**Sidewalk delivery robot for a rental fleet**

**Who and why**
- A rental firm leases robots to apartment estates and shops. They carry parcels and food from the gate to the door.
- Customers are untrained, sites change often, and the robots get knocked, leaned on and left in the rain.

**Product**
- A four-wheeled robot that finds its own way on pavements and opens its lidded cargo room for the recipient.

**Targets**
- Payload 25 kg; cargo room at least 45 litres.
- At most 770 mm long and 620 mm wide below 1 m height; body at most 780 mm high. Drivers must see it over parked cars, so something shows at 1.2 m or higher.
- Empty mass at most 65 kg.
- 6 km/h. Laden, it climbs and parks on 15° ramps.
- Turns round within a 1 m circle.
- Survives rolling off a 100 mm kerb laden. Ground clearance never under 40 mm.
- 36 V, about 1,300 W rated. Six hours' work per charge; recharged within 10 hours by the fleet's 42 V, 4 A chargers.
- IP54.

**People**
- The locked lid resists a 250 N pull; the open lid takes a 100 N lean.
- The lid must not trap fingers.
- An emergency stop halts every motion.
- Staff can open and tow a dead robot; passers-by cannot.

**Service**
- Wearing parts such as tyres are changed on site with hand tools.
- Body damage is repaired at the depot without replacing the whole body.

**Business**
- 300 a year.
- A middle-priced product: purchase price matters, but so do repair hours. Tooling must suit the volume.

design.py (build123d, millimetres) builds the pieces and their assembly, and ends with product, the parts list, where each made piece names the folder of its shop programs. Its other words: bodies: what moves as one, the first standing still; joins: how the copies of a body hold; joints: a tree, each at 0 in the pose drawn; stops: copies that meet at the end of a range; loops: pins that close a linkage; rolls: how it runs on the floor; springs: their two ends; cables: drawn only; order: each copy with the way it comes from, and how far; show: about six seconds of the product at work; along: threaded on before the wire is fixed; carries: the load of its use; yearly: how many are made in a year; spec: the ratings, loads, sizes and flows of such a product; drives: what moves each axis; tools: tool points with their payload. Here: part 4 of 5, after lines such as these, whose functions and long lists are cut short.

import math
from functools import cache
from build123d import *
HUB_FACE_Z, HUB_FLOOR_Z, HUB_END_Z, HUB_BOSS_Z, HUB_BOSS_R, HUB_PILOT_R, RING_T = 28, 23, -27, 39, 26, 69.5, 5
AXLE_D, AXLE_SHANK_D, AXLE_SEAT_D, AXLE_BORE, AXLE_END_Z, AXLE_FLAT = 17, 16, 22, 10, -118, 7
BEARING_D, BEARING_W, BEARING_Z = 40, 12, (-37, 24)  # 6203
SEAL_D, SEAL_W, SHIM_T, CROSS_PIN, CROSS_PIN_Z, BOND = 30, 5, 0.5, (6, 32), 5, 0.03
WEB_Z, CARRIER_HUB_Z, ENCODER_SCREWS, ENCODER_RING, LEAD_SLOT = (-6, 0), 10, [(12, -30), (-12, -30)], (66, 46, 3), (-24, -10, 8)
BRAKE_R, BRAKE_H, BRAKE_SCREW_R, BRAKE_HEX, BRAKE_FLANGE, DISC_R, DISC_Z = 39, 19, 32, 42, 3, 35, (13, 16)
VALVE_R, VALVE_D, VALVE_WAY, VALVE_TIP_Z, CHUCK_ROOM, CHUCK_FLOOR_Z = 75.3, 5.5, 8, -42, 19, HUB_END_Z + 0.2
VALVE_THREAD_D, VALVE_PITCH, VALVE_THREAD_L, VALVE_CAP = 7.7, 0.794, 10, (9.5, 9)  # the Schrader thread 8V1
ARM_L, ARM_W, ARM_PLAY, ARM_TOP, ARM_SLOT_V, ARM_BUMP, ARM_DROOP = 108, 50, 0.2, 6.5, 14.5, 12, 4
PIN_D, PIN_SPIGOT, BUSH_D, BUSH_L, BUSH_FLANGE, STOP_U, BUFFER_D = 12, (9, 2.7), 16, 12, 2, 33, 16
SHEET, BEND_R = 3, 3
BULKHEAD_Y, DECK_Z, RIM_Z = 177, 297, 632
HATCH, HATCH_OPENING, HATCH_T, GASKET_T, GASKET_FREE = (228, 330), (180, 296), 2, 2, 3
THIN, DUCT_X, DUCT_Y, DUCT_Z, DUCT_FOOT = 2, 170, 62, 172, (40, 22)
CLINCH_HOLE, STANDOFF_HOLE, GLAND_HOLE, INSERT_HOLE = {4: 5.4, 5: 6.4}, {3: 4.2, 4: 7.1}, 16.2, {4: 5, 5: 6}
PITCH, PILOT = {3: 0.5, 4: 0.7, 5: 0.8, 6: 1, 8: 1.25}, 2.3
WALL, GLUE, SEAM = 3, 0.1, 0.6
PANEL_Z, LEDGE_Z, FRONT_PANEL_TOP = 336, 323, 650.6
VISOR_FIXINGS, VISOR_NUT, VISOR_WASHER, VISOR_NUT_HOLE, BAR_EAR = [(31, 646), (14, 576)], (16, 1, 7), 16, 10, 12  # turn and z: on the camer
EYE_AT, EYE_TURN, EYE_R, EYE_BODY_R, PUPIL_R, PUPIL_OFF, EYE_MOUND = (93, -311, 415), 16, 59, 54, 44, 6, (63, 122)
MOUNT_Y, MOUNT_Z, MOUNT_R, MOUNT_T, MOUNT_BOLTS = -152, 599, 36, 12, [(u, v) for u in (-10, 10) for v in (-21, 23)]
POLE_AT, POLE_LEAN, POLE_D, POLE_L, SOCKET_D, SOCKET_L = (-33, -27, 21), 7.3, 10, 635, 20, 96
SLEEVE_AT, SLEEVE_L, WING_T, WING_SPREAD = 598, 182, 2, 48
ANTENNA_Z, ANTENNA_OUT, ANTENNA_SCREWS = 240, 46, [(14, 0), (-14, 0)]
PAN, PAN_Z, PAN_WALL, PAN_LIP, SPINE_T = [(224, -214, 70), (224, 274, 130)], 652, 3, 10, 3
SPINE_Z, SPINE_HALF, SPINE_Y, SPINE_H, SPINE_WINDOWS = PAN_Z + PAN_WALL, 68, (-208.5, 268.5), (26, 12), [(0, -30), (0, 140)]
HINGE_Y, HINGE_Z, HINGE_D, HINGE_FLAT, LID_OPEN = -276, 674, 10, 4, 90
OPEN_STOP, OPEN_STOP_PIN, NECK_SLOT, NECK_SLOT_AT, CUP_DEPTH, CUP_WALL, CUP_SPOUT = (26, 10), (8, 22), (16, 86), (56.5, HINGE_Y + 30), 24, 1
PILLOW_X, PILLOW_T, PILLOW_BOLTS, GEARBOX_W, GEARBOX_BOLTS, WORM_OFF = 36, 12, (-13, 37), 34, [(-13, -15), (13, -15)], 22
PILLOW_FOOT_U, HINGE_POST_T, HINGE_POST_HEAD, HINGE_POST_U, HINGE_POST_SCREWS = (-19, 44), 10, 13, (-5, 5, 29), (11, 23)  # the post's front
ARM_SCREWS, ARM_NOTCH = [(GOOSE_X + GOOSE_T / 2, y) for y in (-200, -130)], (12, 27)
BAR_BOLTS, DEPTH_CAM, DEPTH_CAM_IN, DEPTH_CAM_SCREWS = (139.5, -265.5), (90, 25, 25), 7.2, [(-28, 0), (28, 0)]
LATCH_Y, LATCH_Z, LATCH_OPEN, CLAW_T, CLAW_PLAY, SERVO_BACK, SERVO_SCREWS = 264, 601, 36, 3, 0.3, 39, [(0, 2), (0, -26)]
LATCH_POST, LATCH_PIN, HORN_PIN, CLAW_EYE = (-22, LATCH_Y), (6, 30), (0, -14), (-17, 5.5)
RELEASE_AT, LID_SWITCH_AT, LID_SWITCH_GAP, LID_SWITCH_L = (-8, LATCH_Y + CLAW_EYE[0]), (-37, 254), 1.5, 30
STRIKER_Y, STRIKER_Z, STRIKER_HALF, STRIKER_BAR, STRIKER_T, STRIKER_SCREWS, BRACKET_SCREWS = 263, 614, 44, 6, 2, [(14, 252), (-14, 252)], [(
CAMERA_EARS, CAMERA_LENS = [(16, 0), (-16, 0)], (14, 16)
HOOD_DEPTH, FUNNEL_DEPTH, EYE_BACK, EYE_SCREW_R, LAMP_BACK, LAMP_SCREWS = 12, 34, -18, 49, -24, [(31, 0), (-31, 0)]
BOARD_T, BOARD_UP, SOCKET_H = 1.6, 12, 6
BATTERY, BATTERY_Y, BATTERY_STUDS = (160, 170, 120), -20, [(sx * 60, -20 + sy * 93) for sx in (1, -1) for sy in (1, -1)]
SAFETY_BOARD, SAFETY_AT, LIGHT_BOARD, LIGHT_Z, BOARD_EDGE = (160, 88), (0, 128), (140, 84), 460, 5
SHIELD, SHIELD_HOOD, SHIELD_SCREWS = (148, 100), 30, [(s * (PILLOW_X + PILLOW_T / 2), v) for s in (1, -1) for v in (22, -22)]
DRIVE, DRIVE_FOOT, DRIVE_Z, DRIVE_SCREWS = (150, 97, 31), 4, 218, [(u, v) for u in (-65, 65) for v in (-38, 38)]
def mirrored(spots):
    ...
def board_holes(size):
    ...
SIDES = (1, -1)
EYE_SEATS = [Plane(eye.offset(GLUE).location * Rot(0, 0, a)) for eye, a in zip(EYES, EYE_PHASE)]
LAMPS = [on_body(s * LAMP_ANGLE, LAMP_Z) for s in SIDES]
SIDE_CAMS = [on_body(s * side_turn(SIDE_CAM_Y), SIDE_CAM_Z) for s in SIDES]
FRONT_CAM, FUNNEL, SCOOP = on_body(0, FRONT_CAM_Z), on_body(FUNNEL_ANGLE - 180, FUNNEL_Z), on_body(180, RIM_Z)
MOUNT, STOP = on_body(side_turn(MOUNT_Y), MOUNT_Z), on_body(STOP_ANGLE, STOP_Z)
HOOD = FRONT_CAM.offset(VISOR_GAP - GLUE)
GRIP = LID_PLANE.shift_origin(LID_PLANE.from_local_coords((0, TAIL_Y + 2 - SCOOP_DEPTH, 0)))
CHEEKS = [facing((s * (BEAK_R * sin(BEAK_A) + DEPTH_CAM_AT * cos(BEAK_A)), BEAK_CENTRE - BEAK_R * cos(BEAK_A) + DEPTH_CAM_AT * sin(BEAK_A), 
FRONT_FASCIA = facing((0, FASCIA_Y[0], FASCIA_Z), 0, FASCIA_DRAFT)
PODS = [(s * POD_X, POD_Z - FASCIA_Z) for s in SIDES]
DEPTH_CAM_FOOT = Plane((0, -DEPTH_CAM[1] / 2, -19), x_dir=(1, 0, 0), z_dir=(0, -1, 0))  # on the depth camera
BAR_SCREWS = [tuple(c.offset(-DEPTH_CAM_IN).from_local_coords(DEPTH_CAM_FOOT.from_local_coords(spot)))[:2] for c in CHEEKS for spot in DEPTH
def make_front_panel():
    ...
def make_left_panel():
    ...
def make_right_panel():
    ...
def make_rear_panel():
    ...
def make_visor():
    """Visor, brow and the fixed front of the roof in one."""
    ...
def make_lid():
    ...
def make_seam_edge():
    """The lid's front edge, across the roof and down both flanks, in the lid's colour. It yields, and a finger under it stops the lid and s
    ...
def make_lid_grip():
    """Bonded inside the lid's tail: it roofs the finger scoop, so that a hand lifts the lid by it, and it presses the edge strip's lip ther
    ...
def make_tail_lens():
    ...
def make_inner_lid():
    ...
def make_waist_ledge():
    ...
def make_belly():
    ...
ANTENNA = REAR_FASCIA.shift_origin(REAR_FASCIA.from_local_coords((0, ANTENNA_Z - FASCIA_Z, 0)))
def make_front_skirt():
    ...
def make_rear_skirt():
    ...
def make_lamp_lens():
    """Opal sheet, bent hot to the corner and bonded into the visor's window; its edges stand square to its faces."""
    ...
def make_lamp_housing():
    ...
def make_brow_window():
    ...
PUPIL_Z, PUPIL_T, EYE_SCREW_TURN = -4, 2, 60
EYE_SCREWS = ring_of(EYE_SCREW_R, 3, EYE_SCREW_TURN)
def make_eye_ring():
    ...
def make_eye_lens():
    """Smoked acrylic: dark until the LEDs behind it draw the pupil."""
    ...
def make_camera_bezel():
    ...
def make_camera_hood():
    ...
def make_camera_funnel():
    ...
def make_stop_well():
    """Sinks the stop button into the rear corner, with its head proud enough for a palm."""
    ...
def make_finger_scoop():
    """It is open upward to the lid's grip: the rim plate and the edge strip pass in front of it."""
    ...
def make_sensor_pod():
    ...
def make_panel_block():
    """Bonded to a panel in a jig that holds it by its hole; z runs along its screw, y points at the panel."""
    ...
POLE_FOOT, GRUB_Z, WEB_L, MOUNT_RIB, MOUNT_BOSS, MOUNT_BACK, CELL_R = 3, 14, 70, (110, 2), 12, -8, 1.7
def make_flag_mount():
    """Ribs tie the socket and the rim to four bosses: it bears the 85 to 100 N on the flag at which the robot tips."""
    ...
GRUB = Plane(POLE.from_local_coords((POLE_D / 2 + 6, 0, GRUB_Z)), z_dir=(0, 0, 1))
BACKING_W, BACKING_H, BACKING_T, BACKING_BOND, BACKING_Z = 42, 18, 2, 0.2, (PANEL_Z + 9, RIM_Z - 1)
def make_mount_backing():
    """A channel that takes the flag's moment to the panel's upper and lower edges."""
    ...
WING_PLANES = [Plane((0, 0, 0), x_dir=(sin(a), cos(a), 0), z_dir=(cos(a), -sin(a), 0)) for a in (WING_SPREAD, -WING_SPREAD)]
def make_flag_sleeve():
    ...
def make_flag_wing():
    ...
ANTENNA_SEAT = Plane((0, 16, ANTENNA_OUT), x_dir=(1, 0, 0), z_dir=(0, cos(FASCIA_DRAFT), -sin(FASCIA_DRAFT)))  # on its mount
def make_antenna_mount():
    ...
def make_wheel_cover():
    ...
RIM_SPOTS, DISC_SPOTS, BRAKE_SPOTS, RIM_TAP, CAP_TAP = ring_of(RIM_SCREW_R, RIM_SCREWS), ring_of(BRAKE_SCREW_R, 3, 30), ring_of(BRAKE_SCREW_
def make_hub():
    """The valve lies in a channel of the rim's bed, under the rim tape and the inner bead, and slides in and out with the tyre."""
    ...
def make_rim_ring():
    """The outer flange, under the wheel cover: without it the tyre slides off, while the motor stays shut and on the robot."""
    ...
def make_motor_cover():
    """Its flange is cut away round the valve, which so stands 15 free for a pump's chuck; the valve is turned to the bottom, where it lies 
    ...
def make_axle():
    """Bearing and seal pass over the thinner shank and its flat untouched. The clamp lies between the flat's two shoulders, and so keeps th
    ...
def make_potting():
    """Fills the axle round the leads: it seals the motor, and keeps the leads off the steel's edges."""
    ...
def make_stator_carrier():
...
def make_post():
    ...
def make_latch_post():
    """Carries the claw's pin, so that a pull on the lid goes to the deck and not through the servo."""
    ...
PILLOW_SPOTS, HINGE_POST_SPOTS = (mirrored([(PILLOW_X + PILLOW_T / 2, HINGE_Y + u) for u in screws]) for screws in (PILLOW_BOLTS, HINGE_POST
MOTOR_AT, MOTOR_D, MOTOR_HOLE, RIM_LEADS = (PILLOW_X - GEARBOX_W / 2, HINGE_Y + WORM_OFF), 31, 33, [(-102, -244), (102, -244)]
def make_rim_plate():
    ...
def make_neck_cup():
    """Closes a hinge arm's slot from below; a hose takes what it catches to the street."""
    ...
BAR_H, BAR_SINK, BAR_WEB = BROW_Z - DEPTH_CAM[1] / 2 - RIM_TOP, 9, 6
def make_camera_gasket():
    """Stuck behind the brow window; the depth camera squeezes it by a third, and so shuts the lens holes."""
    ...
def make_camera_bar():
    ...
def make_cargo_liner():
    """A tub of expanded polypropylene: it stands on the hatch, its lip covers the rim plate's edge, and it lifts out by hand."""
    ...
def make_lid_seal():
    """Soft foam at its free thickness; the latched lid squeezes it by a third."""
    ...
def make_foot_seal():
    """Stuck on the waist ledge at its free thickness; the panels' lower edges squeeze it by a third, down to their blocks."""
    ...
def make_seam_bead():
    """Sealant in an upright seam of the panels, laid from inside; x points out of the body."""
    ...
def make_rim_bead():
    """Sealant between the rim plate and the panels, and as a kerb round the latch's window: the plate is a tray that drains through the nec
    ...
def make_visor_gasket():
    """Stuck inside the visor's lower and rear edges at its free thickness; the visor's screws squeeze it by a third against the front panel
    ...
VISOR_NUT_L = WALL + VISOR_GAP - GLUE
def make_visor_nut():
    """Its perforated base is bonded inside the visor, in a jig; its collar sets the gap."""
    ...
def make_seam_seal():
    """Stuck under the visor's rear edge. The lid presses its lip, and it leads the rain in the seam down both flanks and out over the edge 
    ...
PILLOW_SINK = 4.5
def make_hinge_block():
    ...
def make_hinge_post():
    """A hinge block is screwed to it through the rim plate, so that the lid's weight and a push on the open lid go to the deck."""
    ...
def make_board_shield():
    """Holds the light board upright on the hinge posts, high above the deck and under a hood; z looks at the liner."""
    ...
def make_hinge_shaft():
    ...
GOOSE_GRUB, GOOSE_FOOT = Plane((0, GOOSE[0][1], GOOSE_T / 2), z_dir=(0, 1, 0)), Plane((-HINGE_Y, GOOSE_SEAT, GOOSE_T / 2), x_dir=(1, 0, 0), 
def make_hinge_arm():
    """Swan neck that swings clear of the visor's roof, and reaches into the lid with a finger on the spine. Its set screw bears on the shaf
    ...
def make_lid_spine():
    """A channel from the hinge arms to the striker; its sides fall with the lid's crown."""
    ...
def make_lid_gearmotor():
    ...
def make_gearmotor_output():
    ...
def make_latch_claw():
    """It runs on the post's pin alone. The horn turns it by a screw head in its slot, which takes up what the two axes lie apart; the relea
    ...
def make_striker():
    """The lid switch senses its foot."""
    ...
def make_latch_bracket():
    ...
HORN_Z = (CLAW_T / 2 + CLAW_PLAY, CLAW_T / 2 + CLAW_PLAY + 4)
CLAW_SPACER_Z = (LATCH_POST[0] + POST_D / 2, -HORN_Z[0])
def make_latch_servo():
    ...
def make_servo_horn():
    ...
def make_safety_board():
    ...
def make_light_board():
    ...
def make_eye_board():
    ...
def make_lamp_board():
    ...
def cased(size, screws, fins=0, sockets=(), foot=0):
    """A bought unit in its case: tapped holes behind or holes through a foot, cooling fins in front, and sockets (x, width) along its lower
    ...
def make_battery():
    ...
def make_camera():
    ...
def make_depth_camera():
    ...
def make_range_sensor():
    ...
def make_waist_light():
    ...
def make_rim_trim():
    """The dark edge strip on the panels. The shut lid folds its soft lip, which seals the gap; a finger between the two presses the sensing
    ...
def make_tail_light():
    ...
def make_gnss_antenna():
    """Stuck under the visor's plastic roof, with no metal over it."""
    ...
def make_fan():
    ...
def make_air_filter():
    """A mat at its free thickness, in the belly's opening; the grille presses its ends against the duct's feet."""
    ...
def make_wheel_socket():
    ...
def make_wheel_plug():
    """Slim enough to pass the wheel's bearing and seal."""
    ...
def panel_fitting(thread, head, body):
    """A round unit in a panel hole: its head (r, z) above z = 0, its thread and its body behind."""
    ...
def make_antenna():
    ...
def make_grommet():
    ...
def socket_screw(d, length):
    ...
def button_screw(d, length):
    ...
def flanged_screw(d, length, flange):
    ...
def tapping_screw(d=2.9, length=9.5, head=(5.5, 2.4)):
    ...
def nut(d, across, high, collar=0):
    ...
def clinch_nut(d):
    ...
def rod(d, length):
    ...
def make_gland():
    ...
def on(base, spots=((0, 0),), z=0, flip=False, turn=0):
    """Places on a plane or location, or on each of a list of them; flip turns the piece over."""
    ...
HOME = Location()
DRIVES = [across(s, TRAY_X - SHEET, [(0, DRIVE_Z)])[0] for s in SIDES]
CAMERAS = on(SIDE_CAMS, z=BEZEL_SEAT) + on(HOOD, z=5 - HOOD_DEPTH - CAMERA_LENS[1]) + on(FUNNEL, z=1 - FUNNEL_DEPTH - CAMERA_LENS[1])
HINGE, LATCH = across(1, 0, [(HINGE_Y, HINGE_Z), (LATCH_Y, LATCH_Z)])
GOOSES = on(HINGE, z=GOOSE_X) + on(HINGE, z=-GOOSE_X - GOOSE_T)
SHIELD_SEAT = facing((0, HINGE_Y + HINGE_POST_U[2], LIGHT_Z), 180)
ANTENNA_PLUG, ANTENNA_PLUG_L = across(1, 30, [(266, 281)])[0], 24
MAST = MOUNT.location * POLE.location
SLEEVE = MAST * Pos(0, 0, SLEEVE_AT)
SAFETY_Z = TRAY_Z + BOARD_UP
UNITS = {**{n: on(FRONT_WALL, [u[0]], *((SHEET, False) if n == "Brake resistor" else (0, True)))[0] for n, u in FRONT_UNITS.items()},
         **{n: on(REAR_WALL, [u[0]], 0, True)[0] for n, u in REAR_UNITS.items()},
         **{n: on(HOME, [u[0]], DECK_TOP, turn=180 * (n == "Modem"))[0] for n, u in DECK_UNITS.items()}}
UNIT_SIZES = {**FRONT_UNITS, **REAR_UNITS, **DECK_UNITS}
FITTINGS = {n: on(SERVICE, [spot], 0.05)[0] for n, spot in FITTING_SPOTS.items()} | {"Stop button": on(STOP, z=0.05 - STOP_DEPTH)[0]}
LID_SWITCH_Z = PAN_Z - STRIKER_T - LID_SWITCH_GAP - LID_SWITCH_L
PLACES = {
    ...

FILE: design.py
    "Eye ring": on(EYE_SEATS), "Eye lens": on(EYE_SEATS, [(PUPIL_OFF, 0)], PUPIL_Z), "Eye board": on(EYE_SEATS, z=EYE_BACK - BOARD_T),
    "Eye screw": on(EYE_SEATS, EYE_SCREWS, EYE_BACK - BOARD_T, True),
    "Lamp lens": on(LAMPS), "Lamp housing": on(LAMPS), "Lamp board": on(LAMPS, z=LAMP_BACK - BOARD_T), "Lamp screw": on(LAMPS, LAMP_SCREWS, LAMP_BACK - BOARD_T, True),
    "Camera bezel": on(SIDE_CAMS), "Camera hood": on(HOOD), "Camera funnel": on(FUNNEL), "Finger scoop": on(SCOOP), "Stop well": on(STOP), "Camera": CAMERAS, "Camera screw": on(CAMERAS, CAMERA_EARS, -2, True),
    "Camera bar": on(HOME, z=RIM_TOP), "Depth camera": on(CHEEKS, z=-DEPTH_CAM_IN), "Camera gasket": on(CHEEKS, z=GASKET_T - GASKET_FREE - DEPTH_CAM_IN),
    "Depth camera screw": on(HOME, BAR_SCREWS, RIM_TOP + BAR_H - BAR_WEB, True),
    "Rim plate screw": on(HOME, PILLOW_SPOTS, RIM_Z - HINGE_POST_HEAD, True), "Bar nut": on(HOME, mirrored([BAR_BOLTS]), RIM_Z, True), "Bar screw": on(HOME, mirrored([BAR_BOLTS]), RIM_TOP + BAR_H - BAR_SINK),
    "Sensor pod": on(FRONT_FASCIA, PODS, 0.05), "Range sensor": on(FRONT_FASCIA, PODS, 0.05),
    "Flag mount": on(MOUNT), "Mount insert": on(MOUNT, MOUNT_BOLTS, 0, True), "Mount backing": on(MOUNT, z=-WALL - BACKING_BOND - BACKING_T), "Mount screw": on(MOUNT, MOUNT_BOLTS, -WALL - BACKING_BOND - BACKING_T, True),
    "Pole insert": on(MOUNT.location * GRUB.location), "Pole screw": on(MOUNT.location * GRUB.location), "Flag pole": on(MAST, z=POLE_FOOT), "Flag sleeve": [SLEEVE],
    "Flag wing": on([SLEEVE * w.location for w in WING_PLANES], z=-WING_T / 2),
    "Antenna mount": on(ANTENNA, z=0.05), "Antenna": on(on(ANTENNA, z=0.05)[0] * ANTENNA_SEAT.location), "Antenna screw": on(ANTENNA, ANTENNA_SCREWS, -WALL - 0.05, True), "Antenna plug": [ANTENNA_PLUG],
    # Lid
    **{n: [HOME] for n in ("Lid", "Inner lid", "Tail lens", "Tail light", "Seam edge", "Striker", "Latch bracket")}, "Lid grip": on(GRIP),
    "Lid spine": on(HOME, z=SPINE_Z), "Spine nut": on(HOME, STRIKER_SCREWS, SPINE_Z + SPINE_T), "Lid screw": on(HOME, STRIKER_SCREWS, PAN_Z - STRIKER_T, True),
    "Hinge post": [p for s in SIDES for p in on(HINGE, z=s * (PILLOW_X + PILLOW_T / 2))], "Hinge post screw": on(HOME, HINGE_POST_SPOTS, DECK_Z, True),
    "Hinge block": on(HINGE, z=PILLOW_X) + on(HINGE, z=-PILLOW_X - PILLOW_T), "Hinge bush": [p for s in SIDES for p in on(HINGE, z=s * (PILLOW_X + PILLOW_T), flip=s < 0)],
    "Hinge shaft": [HINGE], "Hinge arm": GOOSES, "Boss screw": on([arm * GOOSE_GRUB.location for arm in GOOSES], z=-1), "Arm screw": on(HOME, mirrored(ARM_SCREWS), SPINE_Z, True),
    "Lid gearmotor": on(HINGE, z=PILLOW_X), "Gearmotor output": on(HINGE, z=PILLOW_X), "Gearmotor screw": on(HINGE, GEARBOX_BOLTS, PILLOW_X + PILLOW_T - PILLOW_SINK),
    "Latch post": on(HOME, [LATCH_POST], DECK_TOP), "Latch pin": on(LATCH, z=CLAW_T / 2 - 0.3 - LATCH_PIN[1]),
    "Latch post screw": on(HOME, [LATCH_POST], RIM_TOP) + on(HOME, [LATCH_POST], DECK_Z, True), "Latch servo": [LATCH], "Servo horn": [LATCH], "Latch claw": on(LATCH, z=-CLAW_T / 2), "Claw screw": on(LATCH, [HORN_PIN], HORN_Z[0], True),
    "Claw spacer": [LATCH], "Lid switch": on(HOME, [LID_SWITCH_AT], LID_SWITCH_Z), "Switch nut": on(HOME, [LID_SWITCH_AT], RIM_TOP) + on(HOME, [LID_SWITCH_AT], RIM_Z, True),
    "Open stop": on(HINGE, [OPEN_STOP], PILLOW_X) + on(HINGE, [OPEN_STOP], -PILLOW_X, True), "Motor seal": on(HOME, [MOTOR_AT], RIM_Z),
    "Neck cup": [on(HOME, [spot], RIM_Z - GLUE, turn=turn)[0] for spot, turn in zip(mirrored([NECK_SLOT_AT]), (0, 180))],
    "Servo screw": on(LATCH, SERVO_SCREWS, SERVO_BACK + SHEET), "Bracket nut": on(HOME, BRACKET_SCREWS, RIM_Z - SHEET, True),
    # Electrics
    "Battery": on(HOME, [(0, BATTERY_Y)], FLOOR_Z), "Battery nut": on(HOME, BATTERY_STUDS, FLOOR_Z + 4),
    "Motor drive": on(DRIVES, flip=True), "Drive screw": on(DRIVES, DRIVE_SCREWS, -DRIVE_FOOT, True), "Drive nut": on(DRIVES, DRIVE_SCREWS, SHEET),
    "Safety board": on(HOME, [SAFETY_AT], SAFETY_Z), "Light board": on(SHIELD_SEAT, z=BOARD_UP, turn=180), "Board shield": on(SHIELD_SEAT), "Shield screw": on(SHIELD_SEAT, SHIELD_SCREWS, THIN),
    "Board screw": on(Pos(*SAFETY_AT), board_holes(SAFETY_BOARD), SAFETY_Z + BOARD_T) + on(SHIELD_SEAT, board_holes(LIGHT_BOARD), BOARD_UP + BOARD_T),
    **{n: [p] for n, p in {**UNITS, **FITTINGS}.items()},
    **{f"{n} screw": on(p, UNIT_SIZES[n][2], -SHEET, True) for n, p in UNITS.items()},
    "Button nut": on(FITTINGS["Stop button"], z=-WALL - 0.1, flip=True) + on([FITTINGS[n] for n in ("Main switch", "Tow switch", "Release knob")], z=-THIN - 0.1, flip=True),
}


def copies(name, shape):
    return [place * shape for place in PLACES[name]]


if __name__ == "__main__":
    assembly = Compound(children=[
        *copies("Tray floor", make_tray_floor()),  # Tray floor
        *copies("Tray side", make_tray_side()),  # Tray side
        *copies("Front bulkhead", make_front_bulkhead()),  # Front bulkhead
        *copies("Rear bulkhead", make_rear_bulkhead()),  # Rear bulkhead
        *copies("Stay", make_stay()),  # Stay
        *copies("Outer plate", make_outer_plate()),  # Outer plate
        *copies("Air duct", make_air_duct()),  # Air duct
        *copies("Air grille", make_air_grille()),  # Air grille
        *copies("Towing eye", make_towing_eye()),  # Towing eye
        *copies("Service panel", make_service_panel()),  # Service panel
        *copies("Deck", make_deck()),  # Deck
        *copies("Hatch", make_hatch()),  # Hatch
        *copies("Hatch gasket", make_hatch_gasket()),  # Hatch gasket
        *copies("Post", make_post()),  # Post
        *copies("Latch post", make_latch_post()),  # Latch post
        *copies("Hinge post", make_hinge_post()),  # Hinge post
        *copies("Board shield", make_board_shield()),  # Board shield
        *copies("Rim plate", make_rim_plate()),  # Rim plate
        *copies("Swing arm", make_swing_arm()),  # Swing arm
        *copies("Axle clamp", make_axle_clamp()),  # Axle clamp
        *copies("Pivot pin", make_pivot_pin()),  # Pivot pin
        *copies("Strut spacer", make_strut_spacer()),  # Strut spacer
        *copies("Strut spring", make_strut_spring()),  # Strut spring
        *copies("Axle", make_axle()),  # Axle
        *copies("Stator carrier", make_stator_carrier()),  # Stator carrier
        *copies("Hub", make_hub()),  # Hub
        *copies("Motor cover", make_motor_cover()),  # Motor cover
        *copies("Rim ring", make_rim_ring()),  # Rim ring
        *copies("Wheel cover", make_wheel_cover()),  # Wheel cover
        *copies("Belly", make_belly()),  # Belly
        *copies("Front skirt", make_front_skirt()),  # Front skirt
        *copies("Rear skirt", make_rear_skirt()),  # Rear skirt
        *copies("Waist ledge", make_waist_ledge()),  # Waist ledge
        *copies("Front panel", make_front_panel()),  # Front panel
        *copies("Rear panel", make_rear_panel()),  # Rear panel
        *copies("Left panel", make_left_panel()),  # Left panel
        *copies("Right panel", make_right_panel()),  # Right panel
        *copies("Visor", make_visor()),  # Visor
        *copies("Brow window", make_brow_window()),  # Brow window
        *copies("Panel block", make_panel_block()),  # Panel block
        *copies("Cargo liner", make_cargo_liner()),  # Cargo liner
        *copies("Lid seal", make_lid_seal()),  # Lid seal
        *copies("Eye ring", make_eye_ring()),  # Eye ring
        *copies("Eye lens", make_eye_lens()),  # Eye lens
        *copies("Lamp lens", make_lamp_lens()),  # Lamp lens
        *copies("Lamp housing", make_lamp_housing()),  # Lamp housing
        *copies("Camera bezel", make_camera_bezel()),  # Camera bezel
        *copies("Camera hood", make_camera_hood()),  # Camera hood
        *copies("Camera funnel", make_camera_funnel()),  # Camera funnel
        *copies("Finger scoop", make_finger_scoop()),  # Finger scoop
        *copies("Stop well", make_stop_well()),  # Stop well
        *copies("Neck cup", make_neck_cup()),  # Neck cup
        *copies("Camera bar", make_camera_bar()),  # Camera bar
        *copies("Camera gasket", make_camera_gasket()),  # Camera gasket
        *copies("Sensor pod", make_sensor_pod()),  # Sensor pod
        *copies("Flag mount", make_flag_mount()),  # Flag mount
        *copies("Mount backing", make_mount_backing()),  # Mount backing
        *copies("Flag sleeve", make_flag_sleeve()),  # Flag sleeve
        *copies("Flag wing", make_flag_wing()),  # Flag wing
        *copies("Antenna mount", make_antenna_mount()),  # Antenna mount
        *copies("Lid", make_lid()),  # Lid
        *copies("Inner lid", make_inner_lid()),  # Inner lid
        *copies("Tail lens", make_tail_lens()),  # Tail lens
        *copies("Lid spine", make_lid_spine()),  # Lid spine
        *copies("Lid grip", make_lid_grip()),  # Lid grip
        *copies("Hinge arm", make_hinge_arm()),  # Hinge arm
        *copies("Hinge block", make_hinge_block()),  # Hinge block
        *copies("Hinge shaft", make_hinge_shaft()),  # Hinge shaft
        *copies("Striker", make_striker()),  # Striker
        *copies("Latch claw", make_latch_claw()),  # Latch claw
        *copies("Latch bracket", make_latch_bracket()),  # Latch bracket
        *copies("Safety board", make_safety_board()),  # Safety board
        *copies("Light board", make_light_board()),  # Light board
        *copies("Eye board", make_eye_board()),  # Eye board
        *copies("Lamp board", make_lamp_board()),  # Lamp board
        *copies("Stator", make_stator()),  # Stator
        *copies("Magnet ring", make_magnet_ring()),  # Magnet ring
        *copies("Brake magnet", make_brake_magnet()),  # Brake magnet
        *copies("Brake disc", make_brake_disc()),  # Brake disc
        *copies("Brake hub", make_brake_hub()),  # Brake hub
        *copies("Encoder head", make_encoder_head()),  # Encoder head
        *copies("Encoder ring", tube(*ENCODER_RING[:2], 0, ENCODER_RING[2])),  # Encoder ring
        *copies("Cross pin", tube(CROSS_PIN[0], 3.6, 0, CROSS_PIN[1])),  # Cross pin
        *copies("Shim", tube(BEARING_D - 0.2, 32, 0, SHIM_T)),  # Shim
        *copies("Potting", make_potting()),  # Potting
        *copies("Hatch spacer", tube(8, 4.3, 0, GASKET_T)),  # Hatch spacer
        *copies("Shaft seal", tube(SEAL_D, AXLE_D, 0, SEAL_W)),  # Shaft seal
        *copies("Tyre", make_tyre()),  # Tyre
        *copies("Valve", make_valve()),  # Valve
        *copies("Valve cap", make_valve_cap()),  # Valve cap
        *copies("Wheel socket", make_wheel_socket()),  # Wheel socket
        *copies("Wheel plug", make_wheel_plug()),  # Wheel plug
        *copies("Arm bush", flanged_bush(PIN_D + 0.03, BUSH_D, BUSH_L, 22, BUSH_FLANGE)),  # Arm bush
        *copies("Hinge bush", flanged_bush(HINGE_D + 0.03, HINGE_D + 2, 9, 18, 1)),  # Hinge bush
        *copies("Buffer", tube(BUFFER_D, PIN_D - 0.4, 0, ARM_W)),  # Buffer
        *copies("Damper body", make_damper_body()),  # Damper body
        *copies("Damper rod", make_damper_rod()),  # Damper rod
        *copies("Bump stop", make_bump_stop()),  # Bump stop
        *copies("Spring retainer", make_spring_retainer()),  # Spring retainer
        *copies("Ledge spacer", tube(STANDOFF_HOLE[4], 4, 0, PANEL_Z - WALL - DECK_Z)),  # Ledge spacer
        *copies("Gland nut", nut(16, 22, 4.5)),  # Gland nut
        *copies("Button nut", nut(22, 28, 5)),  # Button nut
        *copies("Grommet", make_grommet()),  # Grommet
        *copies("Flag pole", rod(POLE_D, POLE_L)),  # Flag pole
        *copies("Lid gearmotor", make_lid_gearmotor()),  # Lid gearmotor
        *copies("Gearmotor output", make_gearmotor_output()),  # Gearmotor output
        *copies("Latch servo", make_latch_servo()),  # Latch servo
        *copies("Servo horn", make_servo_horn()),  # Servo horn
        *copies("Claw spacer", tube(10, LATCH_PIN[0] + 0.2, *CLAW_SPACER_Z)),  # Claw spacer
        *copies("Release knob", panel_fitting(22, [(7, 9), (9, 8), (9, 3), (13, 3)], 34)),  # Release knob
        *copies("Lid switch", rod(8, LID_SWITCH_L)),  # Lid switch
        *copies("Motor seal", tube(MOTOR_HOLE, MOTOR_D, 0, SHEET)),  # Motor seal
        *copies("Seam seal", make_seam_seal()),  # Seam seal
        *copies("Seam edge", make_seam_edge()),  # Seam edge
        *copies("Foot seal", make_foot_seal()),  # Foot seal
        *copies("Seam bead", make_seam_bead()),  # Seam bead
        *copies("Rim bead", make_rim_bead()),  # Rim bead
        *copies("Visor gasket", make_visor_gasket()),  # Visor gasket
        *copies("Visor nut", make_visor_nut()),  # Visor nut
        *copies("Fan", make_fan()),  # Fan
        *copies("Air filter", make_air_filter()),  # Air filter
        *copies("Battery", make_battery()),  # Battery
        *copies("Motor drive", cased(DRIVE, DRIVE_SCREWS, 9, [(-56, 24), (-19, 24), (19, 24), (56, 24)], DRIVE_FOOT)),  # Motor drive
        *copies("Computer", cased(*UNIT_SIZES["Computer"][1:], fins=12, sockets=[(-40, 16), (0, 16), (40, 16)])),  # Computer
        *copies("Brake resistor", cased(*UNIT_SIZES["Brake resistor"][1:], fins=8)),  # Brake resistor
        *copies("Converter", cased(*UNIT_SIZES["Converter"][1:], fins=7, sockets=[(-18, 14), (18, 14)])),  # Converter
        *copies("Contactor", cased(*UNIT_SIZES["Contactor"][1:], sockets=[(-20, 10), (0, 10), (20, 10)])),  # Contactor
        *copies("Fuse holder", cased(*UNIT_SIZES["Fuse holder"][1:], sockets=[(-20, 10), (0, 18), (20, 10)])),  # Fuse holder
        *copies("Camera hub", cased(*UNIT_SIZES["Camera hub"][1:], sockets=[(-38, 12), (-13, 22), (13, 22), (38, 12)])),  # Camera hub
        *copies("Modem", cased(*UNIT_SIZES["Modem"][1:], sockets=[(-25, 12), (0, 12), (25, 12)])),  # Modem
        *copies("Speaker", cased(*UNIT_SIZES["Speaker"][1:])),  # Speaker
        *copies("Camera", make_camera()),  # Camera
        *copies("Depth camera", make_depth_camera()),  # Depth camera
        *copies("Range sensor", make_range_sensor()),  # Range sensor
        *copies("Waist light", make_waist_light()),  # Waist light
        *copies("Rim trim", make_rim_trim()),  # Rim trim
        *copies("Tail light", make_tail_light()),  # Tail light
        *copies("Antenna", make_antenna()),  # Antenna
        *copies("Antenna plug", rod(9, ANTENNA_PLUG_L)),  # Antenna plug
        *copies("GNSS antenna", make_gnss_antenna()),  # GNSS antenna
        *copies("Stop button", panel_fitting(22, [(14, 27), (20, 23), (20, 17), (11, 16), (11, 6), (15, 6)], 42)),  # Stop button
        *copies("Main switch", panel_fitting(22, [(8, 4), (8.5, 3), (12, 3), (13, 1.5)], 34)),  # Main switch
        *copies("Charge socket", panel_fitting(16, [(9, 9), (10, 8), (10, 3), (11.5, 3)], 20)),  # Charge socket
        *copies("Tow switch", panel_fitting(22, [(6, 5), (9, 5), (9.5, 3), (13, 3)], 34)),  # Tow switch
        *copies("Tow socket", panel_fitting(16, [(9, 9), (10, 8), (10, 3), (11.5, 3)], 20)),  # Tow socket
        *copies("Deck screw", button_screw(5, 10)),  # Deck screw
        *copies("Tub screw", button_screw(5, 10)),  # Tub screw
        *copies("Stay screw", button_screw(5, 10)),  # Stay screw
        *copies("Rim plate screw", socket_screw(5, 25)),  # Rim plate screw
        *copies("Hinge post screw", button_screw(5, 16)),  # Hinge post screw
        *copies("Arm screw", button_screw(5, 12)),  # Arm screw
        *copies("Mount screw", button_screw(5, 12)),  # Mount screw
        *copies("Towing screw", button_screw(5, 12)),  # Towing screw
        *copies("Post screw", button_screw(6, 12)),  # Post screw
        *copies("Latch post screw", button_screw(6, 12)),  # Latch post screw
        *copies("Pin screw", flanged_screw(6, 12, 13.6)),  # Pin screw
        *copies("Hatch screw", button_screw(4, 10)),  # Hatch screw
        *copies("Lip screw", button_screw(4, 10)),  # Lip screw
        *copies("Top screw", button_screw(4, 10)),  # Top screw
        *copies("Drive screw", button_screw(4, 10)),  # Drive screw
        *copies("Computer screw", button_screw(4, 10)),  # Computer screw
        *copies("Brake resistor screw", button_screw(4, 10)),  # Brake resistor screw
        *copies("Converter screw", button_screw(4, 10)),  # Converter screw
        *copies("Contactor screw", button_screw(4, 10)),  # Contactor screw
        *copies("Fuse holder screw", button_screw(4, 10)),  # Fuse holder screw
        *copies("Camera hub screw", button_screw(4, 10)),  # Camera hub screw
        *copies("Modem screw", button_screw(4, 10)),  # Modem screw
        *copies("Speaker screw", button_screw(4, 10)),  # Speaker screw
        *copies("Lid screw", button_screw(4, 12)),  # Lid screw
        *copies("Filter screw", button_screw(4, 10)),  # Filter screw
        *copies("Shield screw", button_screw(4, 10)),  # Shield screw
        *copies("Service screw", button_screw(4, 10)),  # Service screw
        *copies("Ear screw", button_screw(4, 16)),  # Ear screw
        *copies("Visor screw", flanged_screw(4, 4, VISOR_WASHER)),  # Visor screw
        *copies("Fan screw", tapping_screw(4.8, 13, (9.1, 4))),  # Fan screw
        *copies("Cover screw", button_screw(3, 12)),  # Cover screw
        *copies("Brake screw", button_screw(3, 12)),  # Brake screw
        *copies("Encoder screw", button_screw(3, 8)),  # Encoder screw
        *copies("Disc screw", button_screw(3, 8)),  # Disc screw
        *copies("Servo screw", button_screw(3, 8)),  # Servo screw
        *copies("Board screw", button_screw(3, 8)),  # Board screw
        *copies("Claw screw", socket_screw(3, 4)),  # Claw screw
        *copies("Strut bolt", socket_screw(8, 70)),  # Strut bolt
        *copies("Clamp screw", socket_screw(6, 16)),  # Clamp screw
        *copies("Bar screw", socket_screw(5, 20)),  # Bar screw
        *copies("Rim screw", socket_screw(4, 12)),  # Rim screw
        *copies("Ring screw", socket_screw(4, 12)),  # Ring screw
        *copies("Foot screw", button_screw(4, 20)),  # Foot screw
        *copies("Gearmotor screw", socket_screw(4, 16)),  # Gearmotor screw
        *copies("Depth camera screw", socket_screw(3, 10)),  # Depth camera screw
        *copies("Eye screw", tapping_screw()),  # Eye screw
        *copies("Lamp screw", tapping_screw()),  # Lamp screw

        *copies("Camera screw", tapping_screw()),  # Camera screw
        *copies("Antenna screw", tapping_screw()),  # Antenna screw
        *copies("Tray nut", clinch_nut(5)),  # Tray nut
        *copies("Lip nut", clinch_nut(5)),  # Lip nut
        *copies("Bar nut", clinch_nut(5)),  # Bar nut
        *copies("Stay nut", clinch_nut(5)),  # Stay nut
        *copies("Deck nut", clinch_nut(4)),  # Deck nut
        *copies("Drive nut", clinch_nut(4)),  # Drive nut
        *copies("Vent nut", clinch_nut(4)),  # Vent nut
        *copies("Service nut", clinch_nut(4)),  # Service nut
        *copies("Spine nut", clinch_nut(4)),  # Spine nut
        *copies("Bracket nut", clinch_nut(4)),  # Bracket nut
        *copies("Battery stud", rod(5, 16)),  # Battery stud
        *copies("Standoff", tube(STANDOFF_HOLE[3], 3, 0, BOARD_UP)),  # Standoff
        *copies("Battery nut", nut(5, 8, 4.7, 1.5)),  # Battery nut
        *copies("Strut nut", nut(8, 13, 6.8, 2.4)),  # Strut nut
        *copies("Switch nut", nut(8, 13, 4)),  # Switch nut
        *copies("Strut pin", rod(8, ARM_W)),  # Strut pin
        *copies("Block insert", tube(INSERT_HOLE[4], 4, -6, 0)),  # Block insert
        *copies("Pole insert", tube(INSERT_HOLE[4], 4, -5, 0)),  # Pole insert
        *copies("Mount insert", tube(INSERT_HOLE[5], 5, -7, 0)),  # Mount insert
        *copies("Pole screw", rod(4, -6)),  # Pole screw
        *copies("Gland", make_gland()),  # Gland
        *copies("Boss screw", rod(5, -6)),  # Boss screw
        *copies("Latch pin", rod(*LATCH_PIN)),  # Latch pin
        *copies("Open stop", rod(*OPEN_STOP_PIN)),  # Open stop
        *copies("O-ring", make_o_ring()),  # O-ring
        *copies("Bearing inner ring", tube(24.4, AXLE_D, 0, BEARING_W)),  # Bearing inner ring
        *copies("Bearing outer ring", tube(BEARING_D, 24.8, 0, BEARING_W)),  # Bearing outer ring
    ])


# ================================================================ The product
def made(name, material, finish):
    return {name: {"folder": name.lower().replace(" ", "_"), "material": material, "finish": finish}}


def bought(name, sold_as, material, finish, grams, threads=()):
    return {name: {"bought": sold_as, "material": material, "finish": finish, "grams": grams, "threads": list(threads)}}


def standard(sold_as, *names):
    return {name: {"bought": sold_as} for name in names}


def tapped(d, spots, z0, z1, plane=Plane.XY):
    return [{"male": False, "d": d, "pitch": PITCH[d], "from": plane.from_local_coords((u, v, z0)), "to": plane.from_local_coords((u, v, z1))} for u, v in spots]


def fine(d, z0, z1, male, pitch=1.5):
    return [{"male": male, "d": d, "pitch": pitch, "from": [0, 0, z0], "to": [0, 0, z1]}]


def valve_thread(male, y, z, length):
    return [{"male": male, "d": VALVE_THREAD_D, "pitch": VALVE_PITCH, "from": [0, y, z], "to": [0, y, z + length]}]


WHITE, OPAL, SLATE, CHARCOAL, BLACK = "#f3f2ee plastic", "#eeecf2 plastic", "#3b434b plastic", "#38393c plastic", "#131416 plastic"
WHEEL_MOTOR = "frameless outer-rotor brushless motor 140 x 47, 36 V 300 W, 20 magnets, with Hall sensors and winding thermistor"
WHEEL_BRAKE = "spring-applied holding brake 78 x 19, 8 Nm, on without power; 12 V 9 W to release, 2.3 W to hold"
DAMPER = "coil-over oil damper, 136 between 8 mm eyes, stroke 22, with a nitrile rubber bump stop 20 x 16 of 90 Shore A on its rod"
LID_MOTOR = "sealed self-locking worm gear motor 12 V 24 W, 500:1, 8 Nm at 12 rpm, hollow shaft, with 12 Nm slip clutch and absolute angle sensor on the shaft"
PIECES = {
    **made("Tray floor", "aluminium 5052-H32", "aluminium"),
    **made("Tray side", "aluminium 5052-H32", "aluminium"),
    **made("Front bulkhead", "aluminium 5052-H32", "aluminium"),
    **made("Rear bulkhead", "aluminium 5052-H32", "aluminium"),
    **made("Stay", "aluminium 5052-H32", "aluminium"),
    **made("Outer plate", "aluminium 5052-H32", "aluminium"),
    **made("Air duct", "aluminium 5052-H32", "aluminium"),
    **made("Air grille", "aluminium 5052-H32", "dark grey paint"),
    **made("Towing eye", "stainless steel 304", "stainless steel"),
    **made("Service panel", "aluminium 5052-H32", "dark grey paint"),
    **made("Deck", "aluminium 5052-H32", "aluminium"),
    **made("Hatch", "aluminium 5052-H32", "aluminium"),
    **made("Hatch gasket", "foam", "black rubber"),
    **made("Post", "aluminium 6061-T6", "aluminium"),
    **made("Latch post", "aluminium 6061-T6", "aluminium"),
    **made("Hinge post", "aluminium 6061-T6", "aluminium"),
    **made("Board shield", "aluminium 5052-H32", "aluminium"),
    **made("Rim plate", "aluminium 6061-T6", "dark grey paint"),
    **made("Swing arm", "aluminium 6061-T6", "aluminium"),
    **made("Axle clamp", "wear steel 450 HB", "zinc steel"),
    **made("Pivot pin", "stainless steel 303", "stainless steel"),
    **made("Strut spacer", "aluminium 6061-T6", "aluminium"),
    **made("Strut spring", "spring steel", "#c0281e paint"),
    **made("Axle", "alloy steel 42CrMo4", "zinc steel"),
    **made("Stator carrier", "aluminium 6061-T6", "aluminium"),
    **made("Hub", "aluminium 6061-T6", "aluminium"),
    **made("Motor cover", "aluminium 6061-T6", "aluminium"),
    **made("Rim ring", "aluminium 6061-T6", "aluminium"),
    **made("Wheel cover", "ASA", WHITE),
    **made("Belly", "ASA", CHARCOAL),
    **made("Front skirt", "ASA", CHARCOAL),
    **made("Rear skirt", "ASA", CHARCOAL),
    **made("Waist ledge", "ASA", SLATE),
    **made("Front panel", "ASA", WHITE),
    **made("Rear panel", "ASA", WHITE),
    **made("Left panel", "ASA", WHITE),
    **made("Right panel", "ASA", WHITE),
    **made("Visor", "ASA", SLATE),
    **made("Brow window", "acrylic", BLACK),
    **made("Panel block", "ASA", WHITE),
    **made("Cargo liner", "foam", "#4a4c50 plastic"),  # expanded polypropylene
    **made("Lid seal", "foam", "black rubber"),
    **made("Eye ring", "PC", OPAL),
    **made("Eye lens", "acrylic", BLACK),
    **made("Lamp lens", "acrylic", OPAL),
    **made("Lamp housing", "ASA", WHITE),
    **made("Camera bezel", "ASA", CHARCOAL),
    **made("Camera hood", "ASA", BLACK),
    **made("Camera funnel", "ASA", CHARCOAL),
    **made("Finger scoop", "ASA", CHARCOAL),
    **made("Stop well", "ASA", "#f2c21c plastic"),
    **made("Neck cup", "ASA", BLACK),
    **made("Camera bar", "aluminium 6061-T6", "aluminium"),
    **made("Camera gasket", "foam", "black rubber"),
    **made("Sensor pod", "ASA", "#5b5f65 plastic"),
    **made("Flag mount", "PA6-GF30", CHARCOAL),
    **made("Mount backing", "stainless steel 304", "stainless steel"),
    **made("Flag sleeve", "ABS", WHITE),
    **made("Flag wing", "ASA", "#f2741c plastic"),
    **made("Antenna mount", "ASA", CHARCOAL),
    **made("Lid", "ASA", SLATE),
    **made("Inner lid", "ASA", CHARCOAL),
    **made("Tail lens", "PC", OPAL),
    **made("Lid spine", "aluminium 5052-H32", "aluminium"),
    **made("Lid grip", "ASA", SLATE),
    **made("Hinge arm", "aluminium 6061-T6", "aluminium"),
    **made("Hinge block", "aluminium 6061-T6", "aluminium"),
    **made("Hinge shaft", "stainless steel 303", "stainless steel"),
    **made("Striker", "stainless steel 304", "stainless steel"),
    **made("Latch claw", "stainless steel 304", "stainless steel"),
    **made("Latch bracket", "aluminium 5052-H32", "aluminium"),
    **made("Safety board", "FR4", "green"),
    **made("Light board", "FR4", "green"),
    **made("Eye board", "FR4", "green"),
    **made("Lamp board", "FR4", "green"),
    **bought("Stator", WHEEL_MOTOR, "electrical steel M270-35A", "copper", 1500),
    **bought("Magnet ring", WHEEL_MOTOR, "mild steel S235", "blackened steel", 760),
    **bought("Brake magnet", WHEEL_BRAKE, "mild steel S235", "zinc steel", 380, tapped(3, BRAKE_SPOTS, WEB_Z[1], WEB_Z[1] + 8)),
    **bought("Brake disc", WHEEL_BRAKE, "bakelite", "black plastic", 15),
    **bought("Brake hub", "flanged hexagon drive hub 42 for the holding brake", "steel C45", "blackened steel", 115, tapped(3, DISC_SPOTS, HUB_FLOOR_Z, HUB_FLOOR_Z - BRAKE_FLANGE)),
    **bought("Encoder head", "magnetic encoder read head 5 V, 4096 counts", "PA6-GF30", "black plastic", 8),
    **bought("Encoder ring", "multipole encoder magnet ring 66 x 46 x 3", "PA6", "black plastic", 18),
    **bought("Cross pin", "spring pin ISO 8752 6 x 32", "spring steel", "blackened steel", 4),
    **bought("Shim", "housing shim 40 x 32, picked from 0.3 to 0.7 for 0.05 of end float", "spring steel", "steel", 2),
    **bought("Potting", "silicone potting compound", "silicone", "black rubber", 4),
    **bought("Hatch spacer", "aluminium spacer 8 x 4.3 x 2", "aluminium 6061-T6", "aluminium", 0.2),
    **bought("Shaft seal", "radial shaft seal 17 x 30 x 5", "rubber NBR", "black rubber", 5),
    **bought("Tyre", "pneumatic tyre 8.5 x 2 (50-156) with inner tube and rim tape", "rubber NR", "#2a2b2d rubber", 520),
    **bought("Valve", "angled Schrader valve stem 8V1 of the inner tube", "brass C360", "brass", 10, valve_thread(True, -VALVE_R, VALVE_TIP_Z, VALVE_THREAD_L)),
    **bought("Valve cap", "valve cap 8V1", "brass C360", "brass", 2, valve_thread(False, 0, 0, 1.5 - VALVE_CAP[1])),
    **bought("Wheel socket", "sealed hybrid panel socket M16, 3 poles of 20 A and 12 of 2 A, with leads", "brass C360", "chrome", 22, fine(16, 0, -9, True) + fine(12, 3.5, -5.5, False, 1)),
    **bought("Wheel plug", "sealed keyed hybrid plug with M12 locking screw, 3 poles of 20 A and 12 of 2 A", "PA6", "black plastic", 14, fine(12, 3.5, -3.5, True, 1)),
    **bought("Arm bush", "flanged sintered bronze bush 12 x 16 x 14", "sintered bronze", "bronze", 10),
    **bought("Hinge bush", "flanged polymer plain bush 10 x 12 x 10", "acetal (POM)", "grey plastic", 1),
    **bought("Buffer", "rubber buffer sleeve 16 x 12 x 50", "rubber NR", "black rubber", 5),
    **bought("Damper body", DAMPER, "aluminium 6061-T6", "blackened steel", 95),
    **bought("Damper rod", DAMPER, "steel C45", "chrome", 50),
    **bought("Bump stop", DAMPER, "rubber NBR", "black rubber", 5),
    **bought("Spring retainer", "slotted spring retainer clip 40 for an 8 mm damper rod", "aluminium 6061-T6", "black anodised aluminium", 10),
    **bought("Gland nut", "lock nut M16 x 1.5", "PA6", "black plastic", 2, fine(16, 0, 4.5, False)),
    **bought("Button nut", "lock nut M22 x 1.5", "PA6", "black plastic", 3, fine(22, 0, 5, False)),
    **bought("Grommet", "membrane grommet for a 32 hole", "rubber EPDM", "black rubber", 4),
    **bought("Flag pole", "pultruded glass-fibre rod 10 x 635", "PA6-GF30", "black plastic", 95),
    **bought("Lid gearmotor", LID_MOTOR, "zinc", "zinc steel", 370, tapped(4, GEARBOX_BOLTS, 0, -10)),
    **bought("Gearmotor output", LID_MOTOR, "steel C45", "steel", 30),
    **bought("Latch servo", "sealed bus servo 12 V, 3 Nm, with Hall position sensor", "PA6-GF30", "black plastic", 72, tapped(3, SERVO_SCREWS, SERVO_BACK, SERVO_BACK - 7)),
    **bought("Servo horn", "sealed bus servo 12 V, 3 Nm, with Hall position sensor", "aluminium 6061-T6", "aluminium", 6, tapped(3, [HORN_PIN], *HORN_Z)),
    **bought("Claw spacer", "nylon spacer 10 x 6.2 x 12.2", "PA6", "white plastic", 1),
    **bought("Release knob", "emergency release lock 22 mm, whose key frees a knob that pulls a Bowden cable", "zinc", "blackened steel", 50, fine(22, 0, -12, True)),
    **bought("Lid switch", "sealed inductive proximity switch M8 x 1, non-flush, 12 V, range 4 mm", "stainless steel 303", "stainless steel", 12, fine(8, 0, LID_SWITCH_L, True, 1)),
    **bought("Motor seal", "bead of silicone sealant", "silicone", "black rubber", 1),
    **bought("Seam seal", "self-adhesive EPDM sponge lip seal 14 x 4", "rubber EPDM", "black rubber", 18),
    **bought("Seam edge", "self-adhesive pressure-sensitive EPDM anti-pinch profile 15 x 5.5, with 8k2 end resistor", "rubber EPDM", "#3b434b rubber", 32),
    **bought("Foot seal", "self-adhesive closed-cell foam sealing tape 4 x 3", "foam", "#3b434b rubber", 4),
    **bought("Visor gasket", "self-adhesive closed-cell foam sealing tape 6 x 3", "foam", "black rubber", 2),
    **bought("Seam bead", "bead of white polyurethane sealant", "TPU", "#f3f2ee rubber", 3),
    **bought("Rim bead", "bead of polyurethane sealant", "TPU", "black rubber", 36),
    **bought("Visor nut", "bonding fastener, M4 collar on a perforated 16 base", "stainless steel 316", "stainless steel", 2, tapped(4, [(0, 0)], 0, VISOR_NUT_L)),
    **bought("Fan", "fan 80 x 25, 12 V 2.4 W, IP55, with thermistor speed control", "PBT-GF30 V0", "black plastic", 85),
    **bought("Air filter", "air filter mat G3 for IP54 vents, 4 thick, cut from the roll", "foam", "black rubber", 1),
    **bought("Battery", "lithium-ion battery pack 36 V 28 Ah, 60 A, with protection board and thermistor", "PC-ABS V0", "#24456e plastic", 5500),
    **bought("Motor drive", "dual-channel brushless servo drive 36 V, 2 x 15 A, 30 A peak, CAN, with brake chopper", "aluminium 6061-T6", "black anodised aluminium", 430),
    **bought("Computer", "embedded GPU computer 12 V 30 W in a finned case, with fan and CAN", "aluminium 6061-T6", "black anodised aluminium", 750, tapped(4, UNIT_SIZES["Computer"][2], 0, 8)),
    **bought("Brake resistor", "aluminium-housed braking resistor 5 ohm 100 W", "aluminium 6061-T6", "gold", 110, tapped(4, UNIT_SIZES["Brake resistor"][2], 0, 8)),
    **bought("Converter", "DC-DC converter 36 V to 12 V 15 A, potted", "aluminium 6061-T6", "aluminium", 290, tapped(4, UNIT_SIZES["Converter"][2], 0, 8)),
    **bought("Contactor", "DC contactor 48 V 100 A, coil 12 V 4 W, with precharge and mirror contact", "PBT-GF30 V0", "black plastic", 220, tapped(4, UNIT_SIZES["Contactor"][2], 0, 8)),
    **bought("Fuse holder", "three-way fuse holder 58 V, with a 60 A, a 10 A and a 5 A fuse, and a blocking diode behind the last", "PBT-GF30 V0", "black plastic", 55, tapped(4, UNIT_SIZES["Fuse holder"][2], 0, 8)),
    **bought("Camera hub", "six-port camera hub 12 V 8 W", "aluminium 6061-T6", "black anodised aluminium", 140, tapped(4, UNIT_SIZES["Camera hub"][2], 0, 8)),
    **bought("Modem", "sealed LTE modem with satellite receiver and inertial unit 12 V 4 W", "aluminium 6061-T6", "black anodised aluminium", 110, tapped(4, UNIT_SIZES["Modem"][2], 0, 8)),
    **bought("Speaker", "sealed speaker module 12 V 3 W with amplifier", "ABS", "black plastic", 60, tapped(4, UNIT_SIZES["Speaker"][2], 0, 8)),
    **bought("Camera", "sealed wide-angle camera module 5 V 1 W, M12 lens", "aluminium 6061-T6", "black plastic", 28),
    **bought("Depth camera", "sealed stereo depth camera 5 V 3 W", "aluminium 6061-T6", "aluminium", 75, tapped(3, DEPTH_CAM_SCREWS, 0, -6, DEPTH_CAM_FOOT)),
    **bought("Range sensor", "sealed ultrasonic range sensor 12 V 0.3 W", "ABS", "#84888e plastic", 25),
    **bought("Waist light", "RGB LED neon flex strip 10 x 26, 12 V 15 W", "PVC", "#ece6f0 plastic", 480),
    **bought("Rim trim", "pressure-sensitive EPDM safety edge 8 x 7 with sealing lip and 8k2 end resistor", "rubber EPDM", "#26282b rubber", 90),
    **bought("Tail light", "sealed red LED strip 12 V 2 W, self-adhesive", "PC", "white plastic", 6),
    **bought("Antenna", "LTE stick antenna 160 long, with lead", "ABS", "black plastic", 22),
    **bought("Antenna plug", "sealed in-line SMA plug and jack", "brass C360", "black plastic", 8),
    **bought("GNSS antenna", "sealed active GNSS patch antenna 34 x 34 on a foam pad, with lead", "ABS", "black plastic", 28),
    **bought("Stop button", "emergency stop button 22 mm, two NC contacts 24 V 6 A", "PA6", "#c0281e plastic", 55, fine(22, 0, -12, True)),
    **bought("Main switch", "latching power button 22 mm, 48 V 5 A", "stainless steel 304", "blackened steel", 32, fine(22, 0, -12, True)),
    **bought("Charge socket", "capped charging socket M16, 42 V 5 A, for a 4 A charger", "zinc", "blackened steel", 20, fine(16, 0, -12, True)),
    **bought("Tow switch", "two-pole key switch 22 mm, 24 V 6 A", "zinc", "blackened steel", 45, fine(22, 0, -12, True)),
    **bought("Tow socket", "capped two-pole socket M16, 12 V 5 A, keyed otherwise than the charging socket", "zinc", "blackened steel", 20, fine(16, 0, -12, True)),
    **bought("Pin screw", "flanged button head screw ISO 7380-2 M6 x 12", "bolt steel 23MnB4", "zinc steel", 5, fine(6, 0, -12, True, PITCH[6])),
    **bought("Visor screw", "button head screw M4 x 4 with a captive 16 washer", "stainless steel 304", "stainless steel", 2, fine(4, 0, -4, True, PITCH[4])),
    **standard("ISO7380 M5x10", "Deck screw", "Tub screw", "Stay screw"),
    **standard("ISO7380 M5x12", "Arm screw", "Mount screw", "Towing screw"),
    **standard("ISO7380 M5x16", "Hinge post screw"),
    **standard("ISO4762 M5x25", "Rim plate screw"),
    **standard("ISO7380 M6x12", "Post screw", "Latch post screw"),
    **standard("ISO7380 M4x10", "Hatch screw", "Lip screw", "Top screw", "Drive screw", "Computer screw", "Brake resistor screw", "Converter screw", "Contactor screw", "Fuse holder screw", "Camera hub screw", "Modem screw", "Speaker screw"),
    **standard("ISO7380 M4x10", "Filter screw", "Shield screw", "Service screw"),
    **standard("ISO7380 M4x12", "Lid screw"),
    **standard("ISO7380 M3x12", "Cover screw", "Brake screw"),
    **standard("ISO7380 M3x8", "Encoder screw", "Disc screw", "Servo screw", "Board screw"),
    **standard("ISO4762 M3x4", "Claw screw"),
    **standard("ISO4762 M8x70", "Strut bolt"),
    **standard("ISO4762 M6x16", "Clamp screw"),
    **standard("ISO4762 M5x20", "Bar screw"),
    **standard("ISO4762 M4x12", "Rim screw", "Ring screw"),
    **standard("ISO7380 M4x16", "Ear screw"),
    **standard("ISO7380 M4x20", "Foot screw"),
    **standard("TAPPING 4.8x13", "Fan screw"),
    **standard("ISO4762 M4x16", "Gearmotor screw"),
    **standard("ISO4762 M3x10", "Depth camera screw"),
    **standard("TAPPING 2.9x9.5", "Eye screw", "Lamp screw", "Camera screw", "Antenna screw"),
    **standard("CLINCH M5", "Tray nut", "Lip nut", "Bar nut", "Stay nut"),
    **standard("CLINCH M4", "Deck nut", "Drive nut", "Vent nut", "Service nut", "Spine nut", "Bracket nut"),
    **standard("STUD M5x16", "Battery stud"),
    **standard("STANDOFF M3x12", "Standoff"),
    **standard("STANDOFF M4x36", "Ledge spacer"),
    **standard("ISO4035 M8x1", "Switch nut"),
    **standard("ISO7040 M5", "Battery nut"),
    **standard("ISO7040 M8", "Strut nut"),
    **standard("ISO2338 8x50", "Strut pin"),
    **standard("INSERT M4x6", "Block insert"),
    **standard("INSERT M4x5", "Pole insert"),
    **standard("INSERT M5x7", "Mount insert"),
    **standard("ISO4026 M4x6", "Pole screw"),
    **standard("GLAND M16", "Gland"),
    **standard("ISO4026 M5x6", "Boss screw"),
    **standard("ISO2338 6x30", "Latch pin"),
    **standard("ISO2338 8x22", "Open stop"),
    **standard("ORING 136x2", "O-ring"),
    **standard("BEARING 6203", "Bearing inner ring", "Bearing outer ring"),
}


def every(*names):
    return [f"{name}-{k + 1}" for name in names for k in range(len(PLACES[name]))]


def share(k, parts, *names):
    """The k-th of so many equal shares of each piece's copies."""
    return [copy for name in names for n in [len(PLACES[name]) // parts] for copy in every(name)[k * n:(k + 1) * n]]


def pick(name, *numbers):
    return [f"{name}-{k}" for k in numbers]


def joined(kind, first, second):
    """Each of the first copies to its share of the second."""
    first, second = (every(x) if isinstance(x, str) else x for x in (first, second))
    return [[a, second[k * len(second) // len(first)], kind] for k, a in enumerate(first)]


def put(what, way=None, travel=40, **more):
    what = [what] if isinstance(what, str) and what[0] == "@" else every(what) if isinstance(what, str) else what
    return {"put": what, **({"from": [round(c, 5) for c in way], "travel": travel} if way is not None else {}), **more}


def drive_in(what, travel=20):
    """Screws, nuts and inserts go in along their own axes."""
    ways = {}
    for copy in every(what) if isinstance(what, str) else what:
        name, _, k = copy.rpartition("-")
        ways.setdefault(tuple(round(c, 5) for c in Plane(PLACES[name][int(k) - 1]).z_dir), []).append(copy)
    return [put(group, way, travel) for way, group in ways.items()]


def group(name, *steps):
    return {"group": name, "steps": list(steps)}


UP, DOWN, AHEAD, ASTERN = Vector(0, 0, 1), Vector(0, 0, -1), Vector(0, -1, 0), Vector(0, 1, 0)
LEFT, RIGHT = Vector(1, 0, 0), Vector(-1, 0, 0)
ON_ARM = ("Swing arm", "Arm bush", "Strut pin", "Axle clamp", "Clamp screw", "Axle", "Potting", "Cross pin", "Stator carrier", "Stator", "Brake magnet", "Brake screw", "Encoder head", "Encoder screw", "Bearing inner ring")
ON_WHEEL = ("Hub", "Motor cover", "Magnet ring", "Brake disc", "Brake hub", "Disc screw", "Tyre", "Valve", "Valve cap", "Rim ring", "Ring screw", "Wheel cover", "Cover screw", "Rim screw", "Bearing outer ring", "Shim", "Shaft seal", "O-ring", "Encoder ring")
ON_LID = ("Lid", "Inner lid", "Tail lens", "Tail light", "Lid spine", "Spine nut", "Lid screw", "Seam edge", "Lid grip", "Hinge arm", "Arm screw", "Striker", "Hinge shaft", "Boss screw", "Gearmotor output")
BODIES = {"frame": every("Tray floor"), "lid": every(*ON_LID), "horn": every("Servo horn", "Claw screw"), "claw": every("Latch claw")}
JOINTS = [{"name": "latch", "type": "hinge", "on": "frame", "moves": "horn", "at": [0, LATCH_Y, LATCH_Z], "axis": [1, 0, 0], "range": [0, LATCH_OPEN]},
          {"name": "claw", "type": "hinge", "on": "frame", "moves": "claw", "at": [0, LATCH_Y, LATCH_Z], "axis": [1, 0, 0]},
          {"name": "lid", "type": "hinge", "on": "frame", "moves": "lid", "at": [0, HINGE_Y, HINGE_Z], "axis": [1, 0, 0], "range": [0, LID_OPEN], "after": {"latch": LATCH_OPEN}, "holds_by": every("Lid gearmotor", "Gearmotor output")}]
DRIVEN = [{"joint": "lid", "by": every("Lid gearmotor", "Gearmotor output"), "rated": 8, "peak": 12, "speed": 72},
          {"joint": "latch", "by": every("Latch servo", "Servo horn"), "rated": 1, "peak": 3, "speed": 240}]
LOOPS = [{"between": ["claw", "horn"], "type": "slot", "at": [0, LATCH_Y + HORN_PIN[0], LATCH_Z + HORN_PIN[1]], "axis": [1, 0, 0], "along": [0, 0, 1]}]
STOPS = [{"joint": "lid", "at": LID_OPEN, "between": ["Hinge arm-1", "Open stop-1"]}]
SPRINGS, WHEEL_STEPS, ARM_STEPS = [], [], []
